**Kick-off: double-acting short-stroke pneumatic cylinder, bore 20, stroke 15**

Customers who build clamping and ejecting fixtures keep asking us for a very short air cylinder with a threaded rod end. Long cylinders do not fit behind their workpieces. We expect to make 8,000 a year.

**What it does**
- 15 mm stroke, 20 mm bore class.
- At 6 bar: at least 130 N of push and 100 N of pull. The supply varies from 1 to 10 bar, and it must still move at 1 bar.
- Moves up to 10 kg on the fixture's own guide. Ejectors of about 1 kg run at 500 mm/s. Heavier loads may be throttled; tell us the limit.
- Up to 5 N of stray side load at the rod tip.

**What it fits**
- The body stands in an existing slot, 38 mm deep along the stroke, 36 mm wide and 38 mm high. Nothing fixed may stand proud of the slot's depth.
- Two M5 cap screws (ISO 4762), parallel to the stroke, 20 mm apart, on a line 15 mm above the rod's axis. They screw into the plate behind.
- Two M5 fittings with sealing rings, both on the side nearest the screws.
- Male M8 rod end (ISO 4395), with a way to hold the rod while a tool is tightened.
- Length over all, rod in: 60 mm at most. Mass: 120 g at most.

**Where it works**
- Filtered air, -20 to 80 °C, no relubrication.
- Battery and paint lines: no copper-based metals, no PTFE, no silicone.

**Money and means**
We are a pneumatics maker with our own machining and assembly. The factory cost should stay under €12. No single tool may cost more than €10,000, and bench assembly should take no more than four minutes.

## Design

**Fifteen millimetres of stroke in a 38 mm slot**

The slot decides this design. After the stroke I have 23 mm for two end walls, two stops, a piston and a rod seal.

Forces come first. A 20 mm bore has 314 mm², so 6 bar pushes with 188 N and 10 bar with 314 N. The M8 end needs a shoulder, so the rod must be thicker than 8 mm. A 12 mm rod would leave 201 mm² for the pull, or 121 N before drag, and I estimate drag at about 20 N at 6 bar. That is too close to 100 N. A 10 mm rod leaves 236 mm² and 141 N.

The usual body is a tube with a cap at each end. My front closure, from the cap's inner face to the front of the housing, takes 8 mm. A solid rear wall takes 3 mm. A second cap would therefore add 5 mm and make the body 42.5 mm long, so the bore is blind and everything in it enters from the front. The stack is 3 mm wall, 2 mm buffer, 7.5 mm piston, 15 mm stroke, 2 mm buffer, 4.6 mm cap, 0.5 mm retainer, 0.1 mm play, 1 mm circlip and a 1.8 mm lip: 37.5 mm.

The rod joint must be short too. A thin M6 nut is 3.2 mm high, against the 1.1 mm hub I can hide inside the rear buffer, and those 2.1 mm would break the limit. So the rod's 6 mm spigot is pressed through the piston core and riveted flush into an 8 mm countersink. The push goes through the rod's shoulder. The pull of 236 N at 10 bar bears on about 22 mm² under the head, or 11 MPa; a hard stop at the front, near 1.1 kN by estimate, gives 50 MPa. The price is that rod and piston can't be separated again.

For the housing, a die casting would need a costly tool and risks pores in walls that hold air. Milling the outside from bar spends machine time on every piece. With €12 and the tool limit in mind I choose an extruded 6063-T6 profile, 32 mm wide and 34.1 mm high, with a flat top and a convex underside. The die gives the outside, and we saw, bore, drill and anodise.

**Air behind a piston that covers its own port**

The rear port needs flat metal round it for the fitting's seal, so it sits 7 mm from the rear face. With the rod in, the piston occupies 5 to 12.5 mm. A port straight into the bore would open onto the guide band and the edge of the seal. A stepped hole like the front one would reach to about 7 mm, still under the band. Moving the band clear of it takes 1.3 mm more body, and I have 0.5 mm.

Instead a 2.5 mm drilling runs lengthwise from the rear face to the port's floor, and joins the port to a crescent relief beside the rear buffer. The way from drilling to relief is about 2.5 × 1.1 mm. At 500 mm/s the piston takes 157 cm³/s, which gives 57 m/s there. At 6 bar the velocity head is ½ × 8.3 kg/m³ × (57 m/s)² = 13 kPa, small against 600 kPa. The drilling's mouth needs a plug in a seat only 2.6 mm deep. I make a small turned aluminium cup, press it in and spread it with a 2 mm steel ball.

The front port lies over the cap. A 2 mm drilling leads from it into the ring of space round the front buffer, inboard of the cap's O-ring, so the cap can go in at any angle.

Seals entering from the front would be cut by the circlip groove and that drilling. The bore therefore widens from 20 to 20.7 and then to 22 mm, with a 20° cone at each step. The piston seal stands at 20.6 mm on its core and the O-ring at 21.2 mm on its cap, so each passes what lies in front of it and is first squeezed by its own cone.

**Guiding the rod without bronze**

Bronze and PTFE-lined bushes are ruled out, so the guides are turned acetal. The cap is 4.6 mm long and the rod seal's gland takes 3 mm, which leaves 1.6 mm: no bearing at all. I give the cap a boss that reaches back into a hollow in the piston, and the bush becomes 7 mm long at no cost in length. A slit acetal band at the piston's rear is the second support.

With the rod out, the tip is 38.4 mm from the bush's front edge, and that edge is about 9.2 mm from the band's middle. Five newtons at the tip puts 5 × 38.4 / 9.2 = 21 N on the band and 26 N on the bush. That is light, but the short span multiplies play as well: I estimate up to 0.35 mm each way at the tip, tolerances included. The load must run on its own guide.

The piston seal is a nitrile ring with a thin lip toward each chamber. The rod seal is a polyurethane U-cup with a wiper. It drops into a gland open to the front, and a stainless spring-steel washer closes the gland under a DIN 472 circlip. To change a worn rod seal, the user takes off the tool, the circlip and the washer. The rod is 304 stainless, ground to 9.97 mm. A cone at its front shoulder and ramps behind its 8 mm spanner flats lift the lips as the seal slides on.

**Stopping it**

One kilogram at 500 mm/s carries 0.125 J, and the air is still pushing. Adjustable cushions need length, so both ends get the same moulded polyurethane ring, 2 mm thick. I estimate that it takes 0.14 J on top of 10 bar with under 0.6 mm of squeeze and a peak near 1.1 kN. Metal would meet at 0.9 mm at the rear and 1.1 mm at the front. Heat softens the ring and cold stiffens it, so squeeze at 80 °C and peak force at -20 °C must be worked out before its hardness is fixed.

A ring sealed flat against the wall would leave only the 48 mm² outside it for the air. At 1 bar that is 4.8 N, less than the 8 N or so of drag, and the piston could stay put. Four notches across each ring let the air reach the whole face.

The front impact ends in the circlip groove: 1.1 kN on 35 mm² is 31 MPa, or twice that if half the ring bears. The wall under the groove is only 1.6 mm, but it lies outside the O-ring and holds no pressure. It does carry the circlip's thrust: bending and fatigue at the groove's corner are still to be calculated before release, and the underside thickened if they fall short.

**Screws above the rod**

The fixture puts the screws 15 mm above the rod. Pushing presses the body onto the plate. Pulling tips it about its top edge, 6 mm above the screws: 236 × 21 / 6 = 826 N, or 413 N a screw. A hard stop at the front pulls more: 1.1 kN, less the 314 N of air on the rear wall, leaves 786 N, or about 1.4 kN a screw. An M5 of class 8.8 has a proof load of 14.2 mm² × 580 MPa = 8.2 kN; the tightening torque that keeps the joint shut has yet to be set. The heads sink into counterbores 5.5 mm deep.

**On the bench**

Plug and ball go in first. The rod is riveted to the core; seal and band slide on over a cone; the rear buffer snaps on. The greased piston goes in, then the cap with its bush, O-ring and buffer, then rod seal, washer and circlip. Nothing is screwed. The grease is free of silicone and PTFE and is meant to last for life. Each unit is cycled at 1 bar, leak-tested and proofed at 15 bar. O-ring, circlip and ball are bought. Valve, throttles and tubes belong to the machine, and there are no cables.

**Against the brief**

- Bore and stroke: met, 20 and 15 mm. The stroke grows by up to about 0.5 mm at 10 bar, from end play and buffer squeeze.
- Force at 6 bar: met, 188 N push and 141 N pull, or about 168 and 121 N after estimated drag, against 130 and 100 N.
- Moving at 1 bar: 24 N of pull against about 8 N of drag; to be tested.
- Load and speed: 1.1 kg at 500 mm/s, or 10 kg throttled to 160 mm/s, by estimate; to be tested. Full load and full speed do not go together.
- Side load of 5 N: low forces on the guides; wear to be tested.
- Slot: met, 37.5 × 32 × 34.1 mm in 38 × 36 × 38 mm. Length over all: met, 54.5 mm of 60 mm.
- Mass: met, estimated at 100 to 110 g of 120 g: housing 70 g, rod 26 g, the rest about 10 g.
- Screws, ports, rod end and its spanner flats: met, with holes 20 mm apart and 15 mm above the axis, two M5 ports on top, M8 × 1.25 and 8 mm flats.
- Banned materials: met, with only aluminium, steel, acetal, polyurethane, nitrile and a grease free of silicone and PTFE.
- 10 bar, -20 to 80 °C and life without relubrication: to be tested.
- €12 and €10,000 a tool: not costed; die, moulds and machining need quotes for 8,000 a year before release. Four minutes of assembly: to be tested.

design.py (build123d, millimetres) builds the pieces and their assembly, and ends with product, the parts list, where each made piece names the folder of its shop programs. Its other words: bodies: what moves as one, the first standing still; joins: how the copies of a body hold; joints: a tree, each at 0 in the pose drawn; flexible: thin and springy; stops: copies that meet at the end of a range; order: each copy with the way it comes from, and how far; show: about six seconds of the product at work; stands: false if it is held, hung or bolted down; mounted: what a wall, door or bench holds; set: formed after fitting; yearly: how many are made in a year; spec: the ratings, loads, sizes and flows of such a product; drives: what moves each axis; tools: tool points with their payload; tolerances: datums, sizes and fits that matter, by piece.

FILE: design.py
"""Double-acting short-stroke pneumatic cylinder, bore 20, stroke 15, male rod end, elastic buffers.

Every piece but the plug's sleeve and ball is built about the bore's axis, its own z, which points from the closed rear to the rod end.
The housing's own y points to the port face.
"""
import math

from build123d import *


# Ratings
BORE_D = 20  # H8
STROKE = 15
WORKING_BAR = 6
HIGHEST_BAR = 10

# Housing, outside
WIDTH = 32
LENGTH = 37.5
SIDE_H = 31.5  # height of the flat sides
BELLY_R = 50  # convex underside
CORNER_R = 0.3
EDGE_BREAK = 0.15
MOUTH_BREAK = 0.1
TOP_Y = 21  # port face above the bore's axis
HEIGHT = SIDE_H + BELLY_R - math.sqrt(BELLY_R**2 - (WIDTH / 2) ** 2)
AXIS_H = HEIGHT - TOP_Y

# Mounting holes for two ISO 4762 M5 screws (ISO 273, medium)
MOUNT_D = 5.5
MOUNT_PITCH = 20
MOUNT_Y = TOP_Y - 6
MOUNTS = [(side * MOUNT_PITCH / 2, MOUNT_Y) for side in (-1, 1)]
COUNTERBORE_D, COUNTERBORE_DEPTH = 9, 5.5  # in the front face

# Air ports, M5 x 0.8 for fittings with a sealing ring
PORT_D, PORT_PITCH = 5, 0.8
PORT_DRILL_D = PORT_D - PORT_PITCH
PORT_MOUTH_D = 5.2
REAR_PORT_Z = 7
FRONT_PORT_Z = LENGTH - 7.5
PORT_THREAD_DEPTH, PORT_DRILL_DEPTH = 6, 8  # 2 deeper than a fitting's stud, to a flat floor
DRILL_POINT = 140
FRONT_PASSAGE_D = 2  # front port to the ring of air round the front buffer
FRONT_PASSAGE_Z = FRONT_PORT_Z - 1

# Ball plug: a turned cup is pressed into its seat, a larger ball is driven in to spread it, and the eye is staked over the ball
PLUG_D = 5
PLUG_Y = TOP_Y - 8.1
PLUG_SUNK = 0.1
PLUG_EYE_D = 1.7
BALL_D = 2
PLUG_BORE_D = 1.8  # as drilled
PLUG_SEAT_DEPTH, PLUG_REAM_DEPTH = 2.6, 2.1  # H7
PLUG_DRILL_D, PLUG_NOSE_D = 4.8, 4.6
PLUG_L = PLUG_SEAT_DEPTH - PLUG_SUNK
PLUG_TIGHT = 0.03  # as turned; the ball adds 0.07 at its equator

# The rear air passage that the plug closes
REAR_PASSAGE_D, REAR_PASSAGE_DEPTH = 2.5, 8  # rear port to the relief
RELIEF_D, RELIEF_Z, RELIEF_W = 16, 3.5, 1.1  # crescent beside the rear buffer, which band and seal never reach

# Circlip DIN 472 22 x 1 and its groove
CIRCLIP_T, CIRCLIP_B, CIRCLIP_LUG, CIRCLIP_HOLE, CIRCLIP_GAP = 1, 2.5, 4.2, 2, 5.1
CIRCLIP_GROOVE_D, CIRCLIP_GROOVE_W = 23, 1.1

# Stack along the bore, from the rear face
FLOOR_Z = 3  # rear wall
BUFFER_T = 2
PISTON_L = 7.5
CAP_L = 4.6
RETAINER_T = 0.5
CAP_END_PLAY = 0.1  # lets the circlip snap in; pressure takes it up, which adds it to the stroke
PISTON_Z = FLOOR_Z + BUFFER_T  # the piston's rear face, rod in
CAP_Z = PISTON_Z + PISTON_L + STROKE + BUFFER_T
RETAINER_Z = CAP_Z + CAP_L
CIRCLIP_Z = RETAINER_Z + RETAINER_T + CAP_END_PLAY
CIRCLIP_GROOVE_Z = CIRCLIP_Z + CIRCLIP_T - CIRCLIP_GROOVE_W

# The bore widens twice, so that each seal passes groove and passage untouched and meets only its own cone
SEAT_D = 20.7  # H8, for the cap and its O-ring; the piston seal is 20.6 on its piston
MOUTH_D = 22  # H8, for the cap's flange and the circlip; the O-ring is 21.2 on its cap
FLANGE_T = 0.7
SHOULDER_Z = RETAINER_Z - FLANGE_T
CONE_ANGLE = 20
CONE_SLOPE = math.tan(math.radians(CONE_ANGLE))
BORE_END_Z = 27  # where the piston's cone begins
SEAT_Z = BORE_END_Z + (SEAT_D - BORE_D) / 2 / CONE_SLOPE
SEAT_CONE_L = 1.1  # opens to 21.5
CHAMFER = 0.3  # lead-in of fitted pieces
BREAK = 0.2  # hidden edges

# Buffer, 95 Shore A, one on the piston's hub and one on the cap's boss. 10 bar alone squeezes it by 0.2;
# with 0.14 J of impact on top it gives under 0.6, and metal would meet at 0.9 (rear) or 1.1 (front).
BUFFER_D = 18.4  # leaves the air a ring to pass, and itself room to bulge
BUFFER_LIP_T = 0.6  # inner lip, which snaps behind a bead
NOTCHES, NOTCH_R = 4, 0.9  # let the air reach the whole piston while it rests on the buffer
BOSS_D = 13.6  # of hub and boss alike
BEAD_D, BEAD_L = 14.2, 0.5
HUB_L = BUFFER_LIP_T + BEAD_L

# Piston core, from its rear face
CORE_D = 19.7
GROOVE_W = 2.5  # for the band and for the seal
BAND_GROOVE_D, BAND_GROOVE_Z = 18, 0.7  # far back, for the longest span to the bush
SEAL_GROOVE_D, SEAL_GROOVE_Z = 16.4, 3.9
HOLLOW_D, HOLLOW_Z = 14, 3  # takes the cap's boss at full stroke
CORE_BORE_D = 6  # H7
RIVET_D = 8  # flush countersunk head at 90 degrees
RIVET_SINK = (RIVET_D - CORE_BORE_D) / 2
RIVET_GRIP = HUB_L + HOLLOW_Z

# Guide band: slit, so that it springs into its groove and keeps its play hot and cold
BAND_PLAY, BAND_END_PLAY = 0.06, 0.1
BAND_D, BAND_W = BORE_D - BAND_PLAY, GROOVE_W - BAND_END_PLAY
BAND_SLIT = 1.5

# Piston seal, 70 Shore A, as moulded: a base ring, a stem and one thin lip toward each chamber, which presses with 11 N
SEAL_W, SEAL_STEM_W = 2.3, 0.8
SEAL_STRETCH, SEAL_SQUEEZE = 0.1, 0.2  # a side, on the groove's root and in the bore
SEAL_BASE_T, SEAL_WAIST_D = 0.8, 19.5
SEAL_LIP_T, SEAL_EDGE = 0.55, 0.25  # the lip's end face, and its bevel up to the sealing edge
SEAL_V_W = 0.25  # width at the bottom of the V under each lip

# Piston rod, from its shoulder at the piston
ROD_D = 10
ROD_PLAY = 0.03  # ground to f8
ROD_OUT = 5  # front shoulder before the housing, rod in
ROD_Z = PISTON_Z + HOLLOW_Z
ROD_L = LENGTH + ROD_OUT - ROD_Z
STUD_D, STUD_PITCH, STUD_L = 8, 1.25, 12  # rod end M8 x 1.25 (ISO 4395)
STUD_CHAMFER = 1
NECK_D, NECK_L = 6.2, 2  # thread relief
FLATS_AF, FLATS_L = 8, 4.8  # for an 8 mm spanner up to 4.5 thick
LEAD_IN, RAMP_L, LEAD_ANGLE = 0.7, 1, 30  # the cone at the shoulder and the ramp behind each flat lift the seal's lips
LEAD_SLOPE = math.tan(math.radians(LEAD_ANGLE))
SPIGOT_TIGHT = 0.03  # press fit in the core
SPIGOT_D = CORE_BORE_D + SPIGOT_TIGHT

# Guide bush: pressed into the cap up to its flange, which is shut in behind the rod seal
BUSH_D, BUSH_L = 12, 7  # H7 seat
BUSH_TIGHT = 0.08  # keeps the acetal tight in its seat down to -20 C
BUSH_BORE_D = 10.11  # closes to 10.02 in its anodised seat, which leaves the rod 0.05 of play
BUSH_FLANGE_D, BUSH_FLANGE_T = 14, 0.6

# Front cap, from the face that carries the buffer
CAP_PLAY = 0.05  # in the seat and in the mouth
CAP_D, FLANGE_D = SEAT_D - CAP_PLAY, MOUTH_D - CAP_PLAY
CAP_NOSE = 0.5  # chamfer that leads it in and uncovers the front passage
ORING_ID, ORING_CORD = 19, 1
ORING_GROOVE_D, ORING_GROOVE_Z, ORING_GROOVE_W = 19.2, 1.2, 1.5  # a quarter of squeeze
GLAND_D, GLAND_W, GLAND_CONE_L = 14.4, 3, 0.8  # open to the front, so that the rod seal is pushed straight in
GLAND_Z = CAP_L - GLAND_W - BUSH_FLANGE_T
BOSS_L = BUSH_L - BUSH_FLANGE_T - GLAND_Z

# Seal retainer: closes the gland, and gives the circlip a square edge to bear on
RETAINER_D, RETAINER_HOLE_D = 21.8, 12

# Rod seal with wiper, 90 Shore A, from its heel; lip and wiper press on the rod with 6 N together
CUP_L, CUP_INNER_L, CUP_BACK_T = 2.8, 2.6, 1  # the shorter inner lip lets the air into the U
CUP_ROOT_T, CUP_LIP_T, CUP_EDGE = 0.6, 0.45, 0.4  # sealing edges lie CUP_EDGE behind the lips' ends
CUP_SQUEEZE, CUP_RELIEF, CUP_LEAD = 0.2, 0.1, 0.05  # a side: the edges press, the back and the lips' ends stand clear
WIPER_L, WIPER_TIP_T, WIPER_SQUEEZE = 1.6, 0.4, 0.15

HANGING = (Align.CENTER, Align.CENTER, Align.MAX)


def drill_point(d):
    """Height of a drill's cone."""
    return d / 2 / math.tan(math.radians(DRILL_POINT / 2))


def housing_section():
    """The extruded profile: flat top, flat sides, convex underside."""
    half, low = WIDTH / 2, TOP_Y - SIDE_H
    with BuildSketch() as section:
        with BuildLine():
            Polyline((-half, low), (-half, TOP_Y), (half, TOP_Y), (half, low))
            ThreePointArc((half, low), (0, -AXIS_H), (-half, low))
        make_face()
        fillet(section.vertices(), CORNER_R)
    return section.sketch


def make_housing():
    bore, seat, mouth, groove = BORE_D / 2, SEAT_D / 2, MOUTH_D / 2, CIRCLIP_GROOVE_D / 2
    groove_end = CIRCLIP_GROOVE_Z + CIRCLIP_GROOVE_W
    with BuildPart() as housing:
        extrude(housing_section(), amount=LENGTH, dir=(0, 0, 1))
        chamfer(housing.edges().group_by(Axis.Z)[0] + housing.edges().group_by(Axis.Z)[-1], EDGE_BREAK)

        # Blind bore, cap seat and mouth with the circlip groove
        with BuildSketch(Plane.XZ):
            with BuildLine():
                Polyline((0, FLOOR_Z), (bore, FLOOR_Z), (bore, BORE_END_Z), (seat, SEAT_Z), (seat, SHOULDER_Z - SEAT_CONE_L),
                         (seat + SEAT_CONE_L * CONE_SLOPE, SHOULDER_Z), (mouth, SHOULDER_Z), (mouth, CIRCLIP_GROOVE_Z),
                         (groove, CIRCLIP_GROOVE_Z), (groove, groove_end), (mouth, groove_end), (mouth, LENGTH - CHAMFER),
                         (mouth + CHAMFER, LENGTH), (0, LENGTH), close=True)
            make_face()
        revolve(axis=Axis.Z, mode=Mode.SUBTRACT)

        # Mounting holes
        with Locations(Plane.XY.offset(LENGTH)), Locations(*MOUNTS):
            CounterBoreHole(MOUNT_D / 2, COUNTERBORE_D / 2, COUNTERBORE_DEPTH)
            CounterSinkHole(COUNTERBORE_D / 2, COUNTERBORE_D / 2 + EDGE_BREAK, 1, 90)
        rear = Plane((0, 0, 0), x_dir=(-1, 0, 0), z_dir=(0, 0, -1))
        with Locations(rear), Locations(*MOUNTS):
            CounterSinkHole(MOUNT_D / 2, MOUNT_D / 2 + MOUTH_BREAK, 1, 90)

        # Plug seat, rear passage and the relief that opens it to the bore
        with Locations(rear), Locations((0, PLUG_Y)):
            CounterSinkHole(PLUG_D / 2, PLUG_D / 2 + MOUTH_BREAK, PLUG_REAM_DEPTH, 90)
            Hole(PLUG_DRILL_D / 2, PLUG_SEAT_DEPTH)
            Hole(REAR_PASSAGE_D / 2, REAR_PASSAGE_DEPTH)
            with Locations((0, 0, -REAR_PASSAGE_DEPTH)):
                Cone(0, REAR_PASSAGE_D / 2, drill_point(REAR_PASSAGE_D), align=HANGING, mode=Mode.SUBTRACT)
        with BuildSketch(Plane.XY.offset(RELIEF_Z)):
            with Locations((0, PLUG_Y - RELIEF_D / 2)):
                Circle(RELIEF_D / 2)
        extrude(amount=RELIEF_W, mode=Mode.SUBTRACT)

        # Ports, and the front passage
        rear_port, front_port, passage = (Plane((0, TOP_Y, z), z_dir=(0, 1, 0)) for z in (REAR_PORT_Z, FRONT_PORT_Z, FRONT_PASSAGE_Z))
        with Locations(rear_port, front_port):
            CounterSinkHole(PORT_D / 2, PORT_MOUTH_D / 2, PORT_THREAD_DEPTH, 90)
            Hole(PORT_DRILL_D / 2, PORT_DRILL_DEPTH)
        with Locations(passage):
            Hole(FRONT_PASSAGE_D / 2, TOP_Y - bore)
    return housing.part


def buffer_seat():
    """Outline of the bead and the neck that hold a buffer's lip, up to the face that the buffer lies on."""
    boss, bead = BOSS_D / 2, BEAD_D / 2
    return [(boss, -HUB_L), (bead, bead - boss - HUB_L), (bead, -BUFFER_LIP_T), (boss, -BUFFER_LIP_T), (boss, 0)]


def make_front_cap():
    rim, flange, boss, seat, gland = CAP_D / 2, FLANGE_D / 2, BOSS_D / 2, BUSH_D / 2, GLAND_D / 2
    with BuildPart() as cap:
        with BuildSketch(Plane.XZ):
            with BuildLine():
                Polyline((seat, -BOSS_L), (boss - BREAK, -BOSS_L), (boss, BREAK - BOSS_L), *buffer_seat(), (rim - CAP_NOSE, 0),
                         (rim, CAP_NOSE), (rim, CAP_L - FLANGE_T), (flange, CAP_L - FLANGE_T), (flange, CAP_L),
                         (gland + GLAND_CONE_L * CONE_SLOPE, CAP_L), (gland, CAP_L - GLAND_CONE_L), (gland, GLAND_Z),
                         (seat + CHAMFER, GLAND_Z), (seat, GLAND_Z - CHAMFER), close=True)
            make_face()
            with Locations((ORING_GROOVE_D / 2, ORING_GROOVE_Z)):
                Rectangle(rim, ORING_GROOVE_W, align=Align.MIN, mode=Mode.SUBTRACT)
        revolve(axis=Axis.Z)
    return cap.part


def make_guide_bush():
    bore, outer, flange = BUSH_BORE_D / 2, (BUSH_D + BUSH_TIGHT) / 2, BUSH_FLANGE_D / 2
    with BuildPart() as bush:
        with BuildSketch(Plane.XZ):
            with BuildLine():
                Polyline((bore, CHAMFER), (bore + CHAMFER, 0), (outer - CHAMFER, 0), (outer, CHAMFER), (outer, BUSH_L - BUSH_FLANGE_T),
                         (flange, BUSH_L - BUSH_FLANGE_T), (flange, BUSH_L), (bore, BUSH_L), close=True)
            make_face()
        revolve(axis=Axis.Z)
    return bush.part


def make_rod_seal():
    rod, gland, neck = ROD_D / 2, GLAND_D / 2, RETAINER_HOLE_D / 2 - 2 * CUP_RELIEF
    inner_end, outer_end = rod + CUP_LEAD, gland - CUP_LEAD
    inner_back, outer_back = rod + CUP_RELIEF, gland - CUP_RELIEF
    with BuildPart() as seal:
        with BuildSketch(Plane.XZ):
            with BuildLine():
                # Heel, outer lip, the open U, inner lip, wiper
                Polyline((neck, 0), (outer_back, 0), (outer_back, -CUP_BACK_T), (gland + CUP_SQUEEZE, CUP_EDGE - CUP_L),
                         (outer_end, -CUP_L), (outer_end - CUP_LIP_T, -CUP_L), (outer_back - CUP_ROOT_T, -CUP_BACK_T),
                         (inner_back + CUP_ROOT_T, -CUP_BACK_T), (inner_end + CUP_LIP_T, -CUP_INNER_L), (inner_end, -CUP_INNER_L),
                         (rod - CUP_SQUEEZE, CUP_EDGE - CUP_INNER_L), (inner_back, -CUP_BACK_T), (inner_back, RETAINER_T),
                         (rod - WIPER_SQUEEZE, WIPER_L), (rod - WIPER_SQUEEZE + WIPER_TIP_T, WIPER_L), (neck, RETAINER_T), close=True)
            make_face()
        revolve(axis=Axis.Z)
    return seal.part


def make_seal_retainer():
    with BuildPart() as retainer:
        with BuildSketch():
            Circle(RETAINER_D / 2)
            Circle(RETAINER_HOLE_D / 2, mode=Mode.SUBTRACT)
        extrude(amount=RETAINER_T)
    return retainer.part


def make_piston_core():
    bore, rim, hollow = CORE_BORE_D / 2, CORE_D / 2, HOLLOW_D / 2
    with BuildPart() as core:
        with BuildSketch(Plane.XZ):
            with BuildLine():
                Polyline((bore, RIVET_SINK - HUB_L), (RIVET_D / 2, -HUB_L), *buffer_seat(), (rim - CHAMFER, 0), (rim, CHAMFER),
                         (rim, PISTON_L - CHAMFER), (rim - CHAMFER, PISTON_L), (hollow + BREAK, PISTON_L), (hollow, PISTON_L - BREAK),
                         (hollow, HOLLOW_Z), (bore + CHAMFER, HOLLOW_Z), (bore, HOLLOW_Z - CHAMFER), close=True)
            make_face()
            with Locations((BAND_GROOVE_D / 2, BAND_GROOVE_Z), (SEAL_GROOVE_D / 2, SEAL_GROOVE_Z)):
                Rectangle(rim, GROOVE_W, align=Align.MIN, mode=Mode.SUBTRACT)
        revolve(axis=Axis.Z)
    return core.part


def make_guide_band():
    with BuildPart() as band:
        with BuildSketch():
            Circle(BAND_D / 2)
            Circle(BAND_GROOVE_D / 2, mode=Mode.SUBTRACT)
        extrude(amount=BAND_W)
        chamfer(band.edges().filter_by(GeomType.CIRCLE).group_by(Axis.Z)[0], BREAK)
        with BuildSketch():
            Rectangle(BAND_SLIT, BAND_D, align=(Align.CENTER, Align.MIN))
        extrude(amount=BAND_W, mode=Mode.SUBTRACT)
    return band.part


def make_piston_seal():
    root, edge, end, stem = SEAL_GROOVE_D / 2 - SEAL_STRETCH, BORE_D / 2 + SEAL_SQUEEZE, SEAL_W / 2, SEAL_STEM_W / 2
    base, tip = root + SEAL_BASE_T, edge - SEAL_EDGE
    with BuildPart() as seal:
        with BuildSketch(Plane.XZ):
            with BuildLine():
                # The front half: base ring, the V that the air enters, and the lip
                Polyline((root, 0), (root, end), (base, end), (base, stem), (base + SEAL_V_W, stem), (tip - SEAL_LIP_T, end),
                         (tip, end), (edge, end - SEAL_EDGE), (SEAL_WAIST_D / 2, 0), close=True)
            make_face()
        revolve(axis=Axis.Z)
        mirror(about=Plane.XY)
    return seal.part


def make_buffer():
    outer, bore, lip = BUFFER_D / 2, BEAD_D / 2, BOSS_D / 2
    with BuildPart() as buffer:
        with BuildSketch(Plane.XZ):
            with BuildLine():
                Polyline((lip + BREAK, 0), (outer, 0), (outer, -BUFFER_T), (bore, -BUFFER_T), (bore, -BUFFER_LIP_T),
                         (lip, -BUFFER_LIP_T), (lip, -BREAK), close=True)
            make_face()
        revolve(axis=Axis.Z)

        # Round-bottomed air notches across the impact face
        with BuildSketch(*[Plane.YZ.rotated((0, 0, (k + 0.5) * 360 / NOTCHES)) for k in range(NOTCHES)]):
            with Locations((0, -BUFFER_T)):
                Circle(NOTCH_R)
        extrude(amount=BUFFER_D, mode=Mode.SUBTRACT)
    return buffer.part


def make_piston_rod(riveted=True):
    """With riveted False: the rod as machined, its spigot long enough to give the head."""
    rod, spigot, head = (ROD_D - ROD_PLAY) / 2, SPIGOT_D / 2, RIVET_D / 2
    stud, neck, tip = STUD_D / 2, NECK_D / 2, ROD_L + STUD_L
    flat, flat_end = FLATS_AF / 2, ROD_L - FLATS_L
    if riveted:
        tail = [(0, -RIVET_GRIP), (head, -RIVET_GRIP), (spigot, head - spigot - RIVET_GRIP)]
    else:
        tail = [(0, -spigot_length()), (spigot - CHAMFER, -spigot_length()), (spigot, CHAMFER - spigot_length())]
    with BuildPart() as piston_rod:
        with BuildSketch(Plane.XZ):
            with BuildLine():
                Polyline(*tail, (spigot, 0), (rod - BREAK, 0), (rod, BREAK), (rod, ROD_L - LEAD_IN), (rod - LEAD_IN * LEAD_SLOPE, ROD_L),
                         (neck, ROD_L), (neck, ROD_L + NECK_L), (stud, ROD_L + NECK_L + stud - neck),
                         (stud, tip - STUD_CHAMFER), (stud - STUD_CHAMFER, tip), (0, tip), close=True)
            make_face()
        revolve(axis=Axis.Z)

        # Spanner flats, each with its ramp
        with BuildSketch(Plane.XZ):
            with BuildLine():
                Polyline((flat, ROD_L), (flat, flat_end), (rod - RAMP_L * LEAD_SLOPE, flat_end),
                         (rod + RAMP_L * LEAD_SLOPE, flat_end - 2 * RAMP_L), (ROD_D, ROD_L), close=True)
            make_face()
            mirror(about=Plane.YZ)
        extrude(amount=rod, both=True, mode=Mode.SUBTRACT)
    return piston_rod.part


def spigot_length():
    """Length of the rod's spigot before riveting, from the volume of the head."""
    spigot, head = SPIGOT_D / 2, RIVET_D / 2
    cone = (head - spigot) * (head**2 + head * spigot - 2 * spigot**2) / 3
    return round(RIVET_GRIP + cone / spigot**2, 1)


def make_cap_o_ring():
    with BuildPart() as ring:
        Torus((ORING_ID + ORING_CORD) / 2, ORING_CORD / 2)
    return ring.part


def make_circlip():
    outer = CIRCLIP_GROOVE_D / 2
    reach, across = outer - CIRCLIP_LUG + CIRCLIP_HOLE, CIRCLIP_GAP / 2 + CIRCLIP_HOLE  # place of a plier hole
    turn = math.asin(across / reach)
    with BuildPart() as ring:
        with BuildSketch() as flat:
            Circle(outer + CIRCLIP_B)
            with Locations((0, -0.2 * CIRCLIP_B)):
                Circle(outer - 0.8 * CIRCLIP_B, mode=Mode.SUBTRACT)  # off centre: the ring thins toward its lugs
            with Locations(Location((0, 0, 0), (0, 0, math.degrees(turn)))), Locations((-CIRCLIP_GAP / 4, -outer)):
                Rectangle(2 * CIRCLIP_HOLE + CIRCLIP_GAP / 2, 2 * CIRCLIP_LUG)
            mirror(about=Plane.YZ)
            Circle(outer, mode=Mode.INTERSECT)
            Rectangle(CIRCLIP_GAP, 2 * outer, align=(Align.CENTER, Align.MAX), mode=Mode.SUBTRACT)
            fillet(flat.vertices(), 0.2 * CIRCLIP_B)
            with Locations(*[(side * across, -reach * math.cos(turn)) for side in (-1, 1)]):
                Circle(CIRCLIP_HOLE / 2, mode=Mode.SUBTRACT)
        extrude(amount=CIRCLIP_T)
    return ring.part


def make_plug_sleeve(staked=True):
    """With staked False: the cup as turned, before the ball is driven in."""
    outer, nose, bore, eye, ball = (PLUG_D + PLUG_TIGHT) / 2, PLUG_NOSE_D / 2, PLUG_BORE_D / 2, PLUG_EYE_D / 2, BALL_D / 2
    grip, mouth = PLUG_REAM_DEPTH - PLUG_SUNK, eye if staked else bore
    with BuildPart() as sleeve:
        with BuildSketch(Plane.XZ):
            with BuildLine():
                Polyline((mouth, MOUTH_BREAK), (mouth + MOUTH_BREAK, 0), (outer, 0), (outer, grip - CHAMFER), (nose, grip), (nose, PLUG_L),
                         (0, PLUG_L), (0, BALL_D), (bore, BALL_D), (bore, ball), (mouth, ball - BREAK), close=True)
            make_face()
        revolve(axis=Axis.Z)
        if staked:
            with Locations((0, 0, ball)):
                Sphere(ball, mode=Mode.SUBTRACT)
    return sleeve.part


def make_plug_ball():
    with BuildPart() as ball:
        Sphere(BALL_D / 2)
    return ball.part


def point(along, above=0):
    """A point of the product, from the rear face and above the bore's axis."""
    return [0, along, AXIS_H + above]


def place(along, above=0):
    """Lays a piece's z along the product's y, with the port face up."""
    return Location(tuple(point(along, above)), (-90, 0, 180))


if __name__ == "__main__":
    assembly = Compound(children=[
        place(0) * make_housing(),  # Housing-1
        place(PLUG_SUNK, PLUG_Y) * make_plug_sleeve(),  # Plug sleeve-1
        place(PLUG_SUNK + BALL_D / 2, PLUG_Y) * make_plug_ball(),  # Plug ball-1
        place(PISTON_Z) * make_piston_core(),  # Piston core-1
        place(PISTON_Z + BAND_GROOVE_Z + BAND_END_PLAY / 2) * make_guide_band(),  # Guide band-1
        place(PISTON_Z + SEAL_GROOVE_Z + GROOVE_W / 2) * make_piston_seal(),  # Piston seal-1
        *[place(z) * make_buffer() for z in (PISTON_Z, CAP_Z)],  # Buffer
        place(ROD_Z) * make_piston_rod(),  # Piston rod-1
        place(CAP_Z) * make_front_cap(),  # Front cap-1
        place(CAP_Z - BOSS_L) * make_guide_bush(),  # Guide bush-1
        place(RETAINER_Z) * make_rod_seal(),  # Rod seal-1
        place(RETAINER_Z) * make_seal_retainer(),  # Seal retainer-1
        place(CAP_Z + ORING_GROOVE_Z + ORING_GROOVE_W / 2) * make_cap_o_ring(),  # Cap O-ring-1
        place(CIRCLIP_Z) * make_circlip(),  # Circlip-1
    ])

PUSH_AREA = math.pi / 4 * BORE_D**2
PULL_AREA = PUSH_AREA - math.pi / 4 * ROD_D**2
ROD_TIP = point(ROD_Z + ROD_L + STUD_L)
FRONT, REAR = [0, 1, 0], [0, -1, 0]

product = {
    "name": "Short-stroke pneumatic cylinder, double-acting, bore 20, stroke 15",
    "yearly": 8000,
    "pieces": {
        "Housing": {"folder": "housing", "material": "aluminium 6063-T6", "finish": "anodised aluminium"},
        "Front cap": {"folder": "front_cap", "material": "aluminium 6061-T6", "finish": "anodised aluminium"},
        "Guide bush": {"folder": "guide_bush", "material": "acetal (POM)", "finish": "white plastic"},
        "Rod seal": {"folder": "rod_seal", "material": "TPU", "finish": "#2f6db5 plastic"},
        "Seal retainer": {"folder": "seal_retainer", "material": "stainless spring steel 301", "finish": "stainless steel"},
        "Piston rod": {"folder": "piston_rod", "material": "stainless steel 304", "finish": "stainless steel", "set": True},
        "Piston core": {"folder": "piston_core", "material": "aluminium 6061-T6", "finish": "aluminium"},
        "Piston seal": {"folder": "piston_seal", "material": "rubber NBR", "finish": "black rubber"},
        "Guide band": {"folder": "guide_band", "material": "acetal (POM)", "finish": "white plastic", "flexible": True},
        "Buffer": {"folder": "buffer", "material": "TPU", "finish": "#d9c58a plastic"},
        "Cap O-ring": {"bought": f"ORING {ORING_ID}x{ORING_CORD}", "material": "rubber NBR", "finish": "black rubber"},
        "Circlip": {"bought": "bore circlip DIN 472 22 x 1, groove 23 x 1.1", "material": "spring steel",
                    "finish": "blackened spring steel", "grams": 1.0, "flexible": True},
        "Plug sleeve": {"folder": "plug_sleeve", "material": "aluminium 6061-T6", "finish": "aluminium", "set": True},
        "Plug ball": {"bought": f"BALL {BALL_D}", "material": "stainless steel", "finish": "stainless steel"},
    },
    "bodies": {"housing": ["Housing-1"], "piston": ["Piston rod-1", "Piston core-1", "Piston seal-1", "Guide band-1", "Buffer-1"]},
    "joins": [
        ["Plug sleeve-1", "Housing-1", "press"],
        ["Plug sleeve-1", "Plug ball-1", "stake"],
        ["Piston rod-1", "Piston core-1", "press"],
        ["Piston rod-1", "Piston core-1", "stake"],
        ["Guide band-1", "Piston core-1", "snap"],
        ["Buffer-1", "Piston core-1", "snap"],
        ["Buffer-2", "Front cap-1", "snap"],
        ["Guide bush-1", "Front cap-1", "press"],
    ],
    # The round rod can also be turned freely about its axis; nothing drives that turn, and it is left out
    "joints": [{"name": "stroke", "type": "slide", "on": "housing", "moves": "piston", "at": point(CAP_Z), "axis": FRONT, "range": [0, STROKE]}],
    "stops": [
        {"joint": "stroke", "at": 0, "between": ["Buffer-1", "Housing-1"]},
        {"joint": "stroke", "at": STROKE, "between": ["Piston core-1", "Buffer-2"]},
    ],
    # The supply is air alone, 1 to 10 bar, from the machine's 5/2 valve; there are no cables, boards or sensors.
    # Extend: rear port, lengthwise passage, relief, the rear buffer's notches. Retract: front port, its passage, the front buffer's notches.
    # At 6 bar it pushes with 188 N and pulls with 141 N; at 10 bar with 314 N and 236 N.
    # Bore, rod, guides and seals are greased for life (silicone-free, no PTFE): the drag is about 8 N, against 24 N of pull at 1 bar.
    # The drive's figures are those of the push; the pull is three quarters of them
    "drives": [{"joint": "stroke", "by": ["Housing-1", "Piston seal-1"], "rated": round(PUSH_AREA * WORKING_BAR / 10),
                "peak": round(PUSH_AREA * HIGHEST_BAR / 10), "speed": 500, "brake": False}],
    # The payload is moved along the rod, on the machine's own guide. The buffers take 0.14 J on top of the thrust at 10 bar:
    # that is 1.1 kg at the full 500 mm/s, or all 10 kg throttled to 160 mm/s.
    "tools": [{"on": "Piston rod-1", "at": ROD_TIP, "payload_kg": 10}],
    "order": [
        {"put": ["Housing-1"]},
        {"put": ["Plug sleeve-1"], "from": REAR, "travel": 10},
        {"put": ["Plug ball-1"], "from": REAR, "travel": 10},
        {"group": "piston", "steps": [
            {"put": ["Piston core-1"]},
            {"put": ["Piston rod-1"], "from": FRONT, "travel": 15},
            {"put": ["Piston seal-1"], "from": REAR, "travel": 15},  # seal and band slide on over a fitting cone
            {"put": ["Guide band-1"], "from": REAR, "travel": 10},
            {"put": ["Buffer-1"], "from": REAR, "travel": 10},
        ]},
        {"put": ["@piston"], "from": FRONT, "travel": 45},  # with bore, band, seal and rod greased
        {"group": "cap", "steps": [
            {"put": ["Front cap-1"]},
            {"put": ["Guide bush-1"], "from": FRONT, "travel": 15},
            {"put": ["Cap O-ring-1"], "from": REAR, "travel": 15},
            {"put": ["Buffer-2"], "from": REAR, "travel": 10},
        ]},
        {"put": ["@cap"], "from": FRONT, "travel": 35},  # with its O-ring greased
        {"put": ["Rod seal-1"], "from": FRONT, "travel": 30},  # greased, and pushed down the rod by a tube on its heel
        {"put": ["Seal retainer-1"], "from": FRONT, "travel": 25},
        {"put": ["Circlip-1"], "from": FRONT, "travel": 25},
    ],
    "show": [
        {"move": {"stroke": STROKE}, "seconds": 1.4},
        {"move": {"stroke": STROKE}, "seconds": 0.8},
        {"move": {"stroke": 0}, "seconds": 1.4},
        {"move": {"stroke": 0}, "seconds": 0.5},
        {"move": {"stroke": STROKE}, "seconds": 0.6},
        {"move": {"stroke": STROKE}, "seconds": 0.5},
        {"move": {"stroke": 0}, "seconds": 0.8},
    ],
    "tolerances": {"Front cap": {"features": [{"at": [BUSH_D / 2, 0, -BOSS_L / 2], "size": "H7"}]}},  # the bush's seat
    "stands": False,
    "mounted": ["Housing-1"],
    "spec": {
        "size": [ROD_TIP[1], WIDTH, round(HEIGHT, 1)],
        "grams": 100,
        "mates": [["Housing-1", "M5"], ["Piston rod-1", "M8"]],
        "work": [{"drive": "stroke", "by": "fluid", "out": "stroke", "travel": STROKE,
                  "newtons": 130, "rated": round(PUSH_AREA * WORKING_BAR / 10)}],
        "loads": [
            {"in": "Housing-1", "bar": HIGHEST_BAR},
            {"on": "Piston rod-1", "newtons": round(PUSH_AREA * HIGHEST_BAR / 10), "way": REAR, "at": ROD_TIP},
            {"on": "Piston rod-1", "newtons": round(PULL_AREA * HIGHEST_BAR / 10), "way": FRONT, "at": ROD_TIP},
        ],
        "flows": [
            {"of": "air", "bar": HIGHEST_BAR, "in": point(REAR_PORT_Z, TOP_Y - 1), "out": point(FLOOR_Z + (BUFFER_T - HUB_L) / 2), "bore": FRONT_PASSAGE_D},
            {"of": "air", "bar": HIGHEST_BAR, "in": point(FRONT_PORT_Z, TOP_Y - 1), "out": point(CAP_Z - STROKE / 2, (BORE_D + ROD_D) / 4),
             "bore": FRONT_PASSAGE_D},
        ],
    },
}
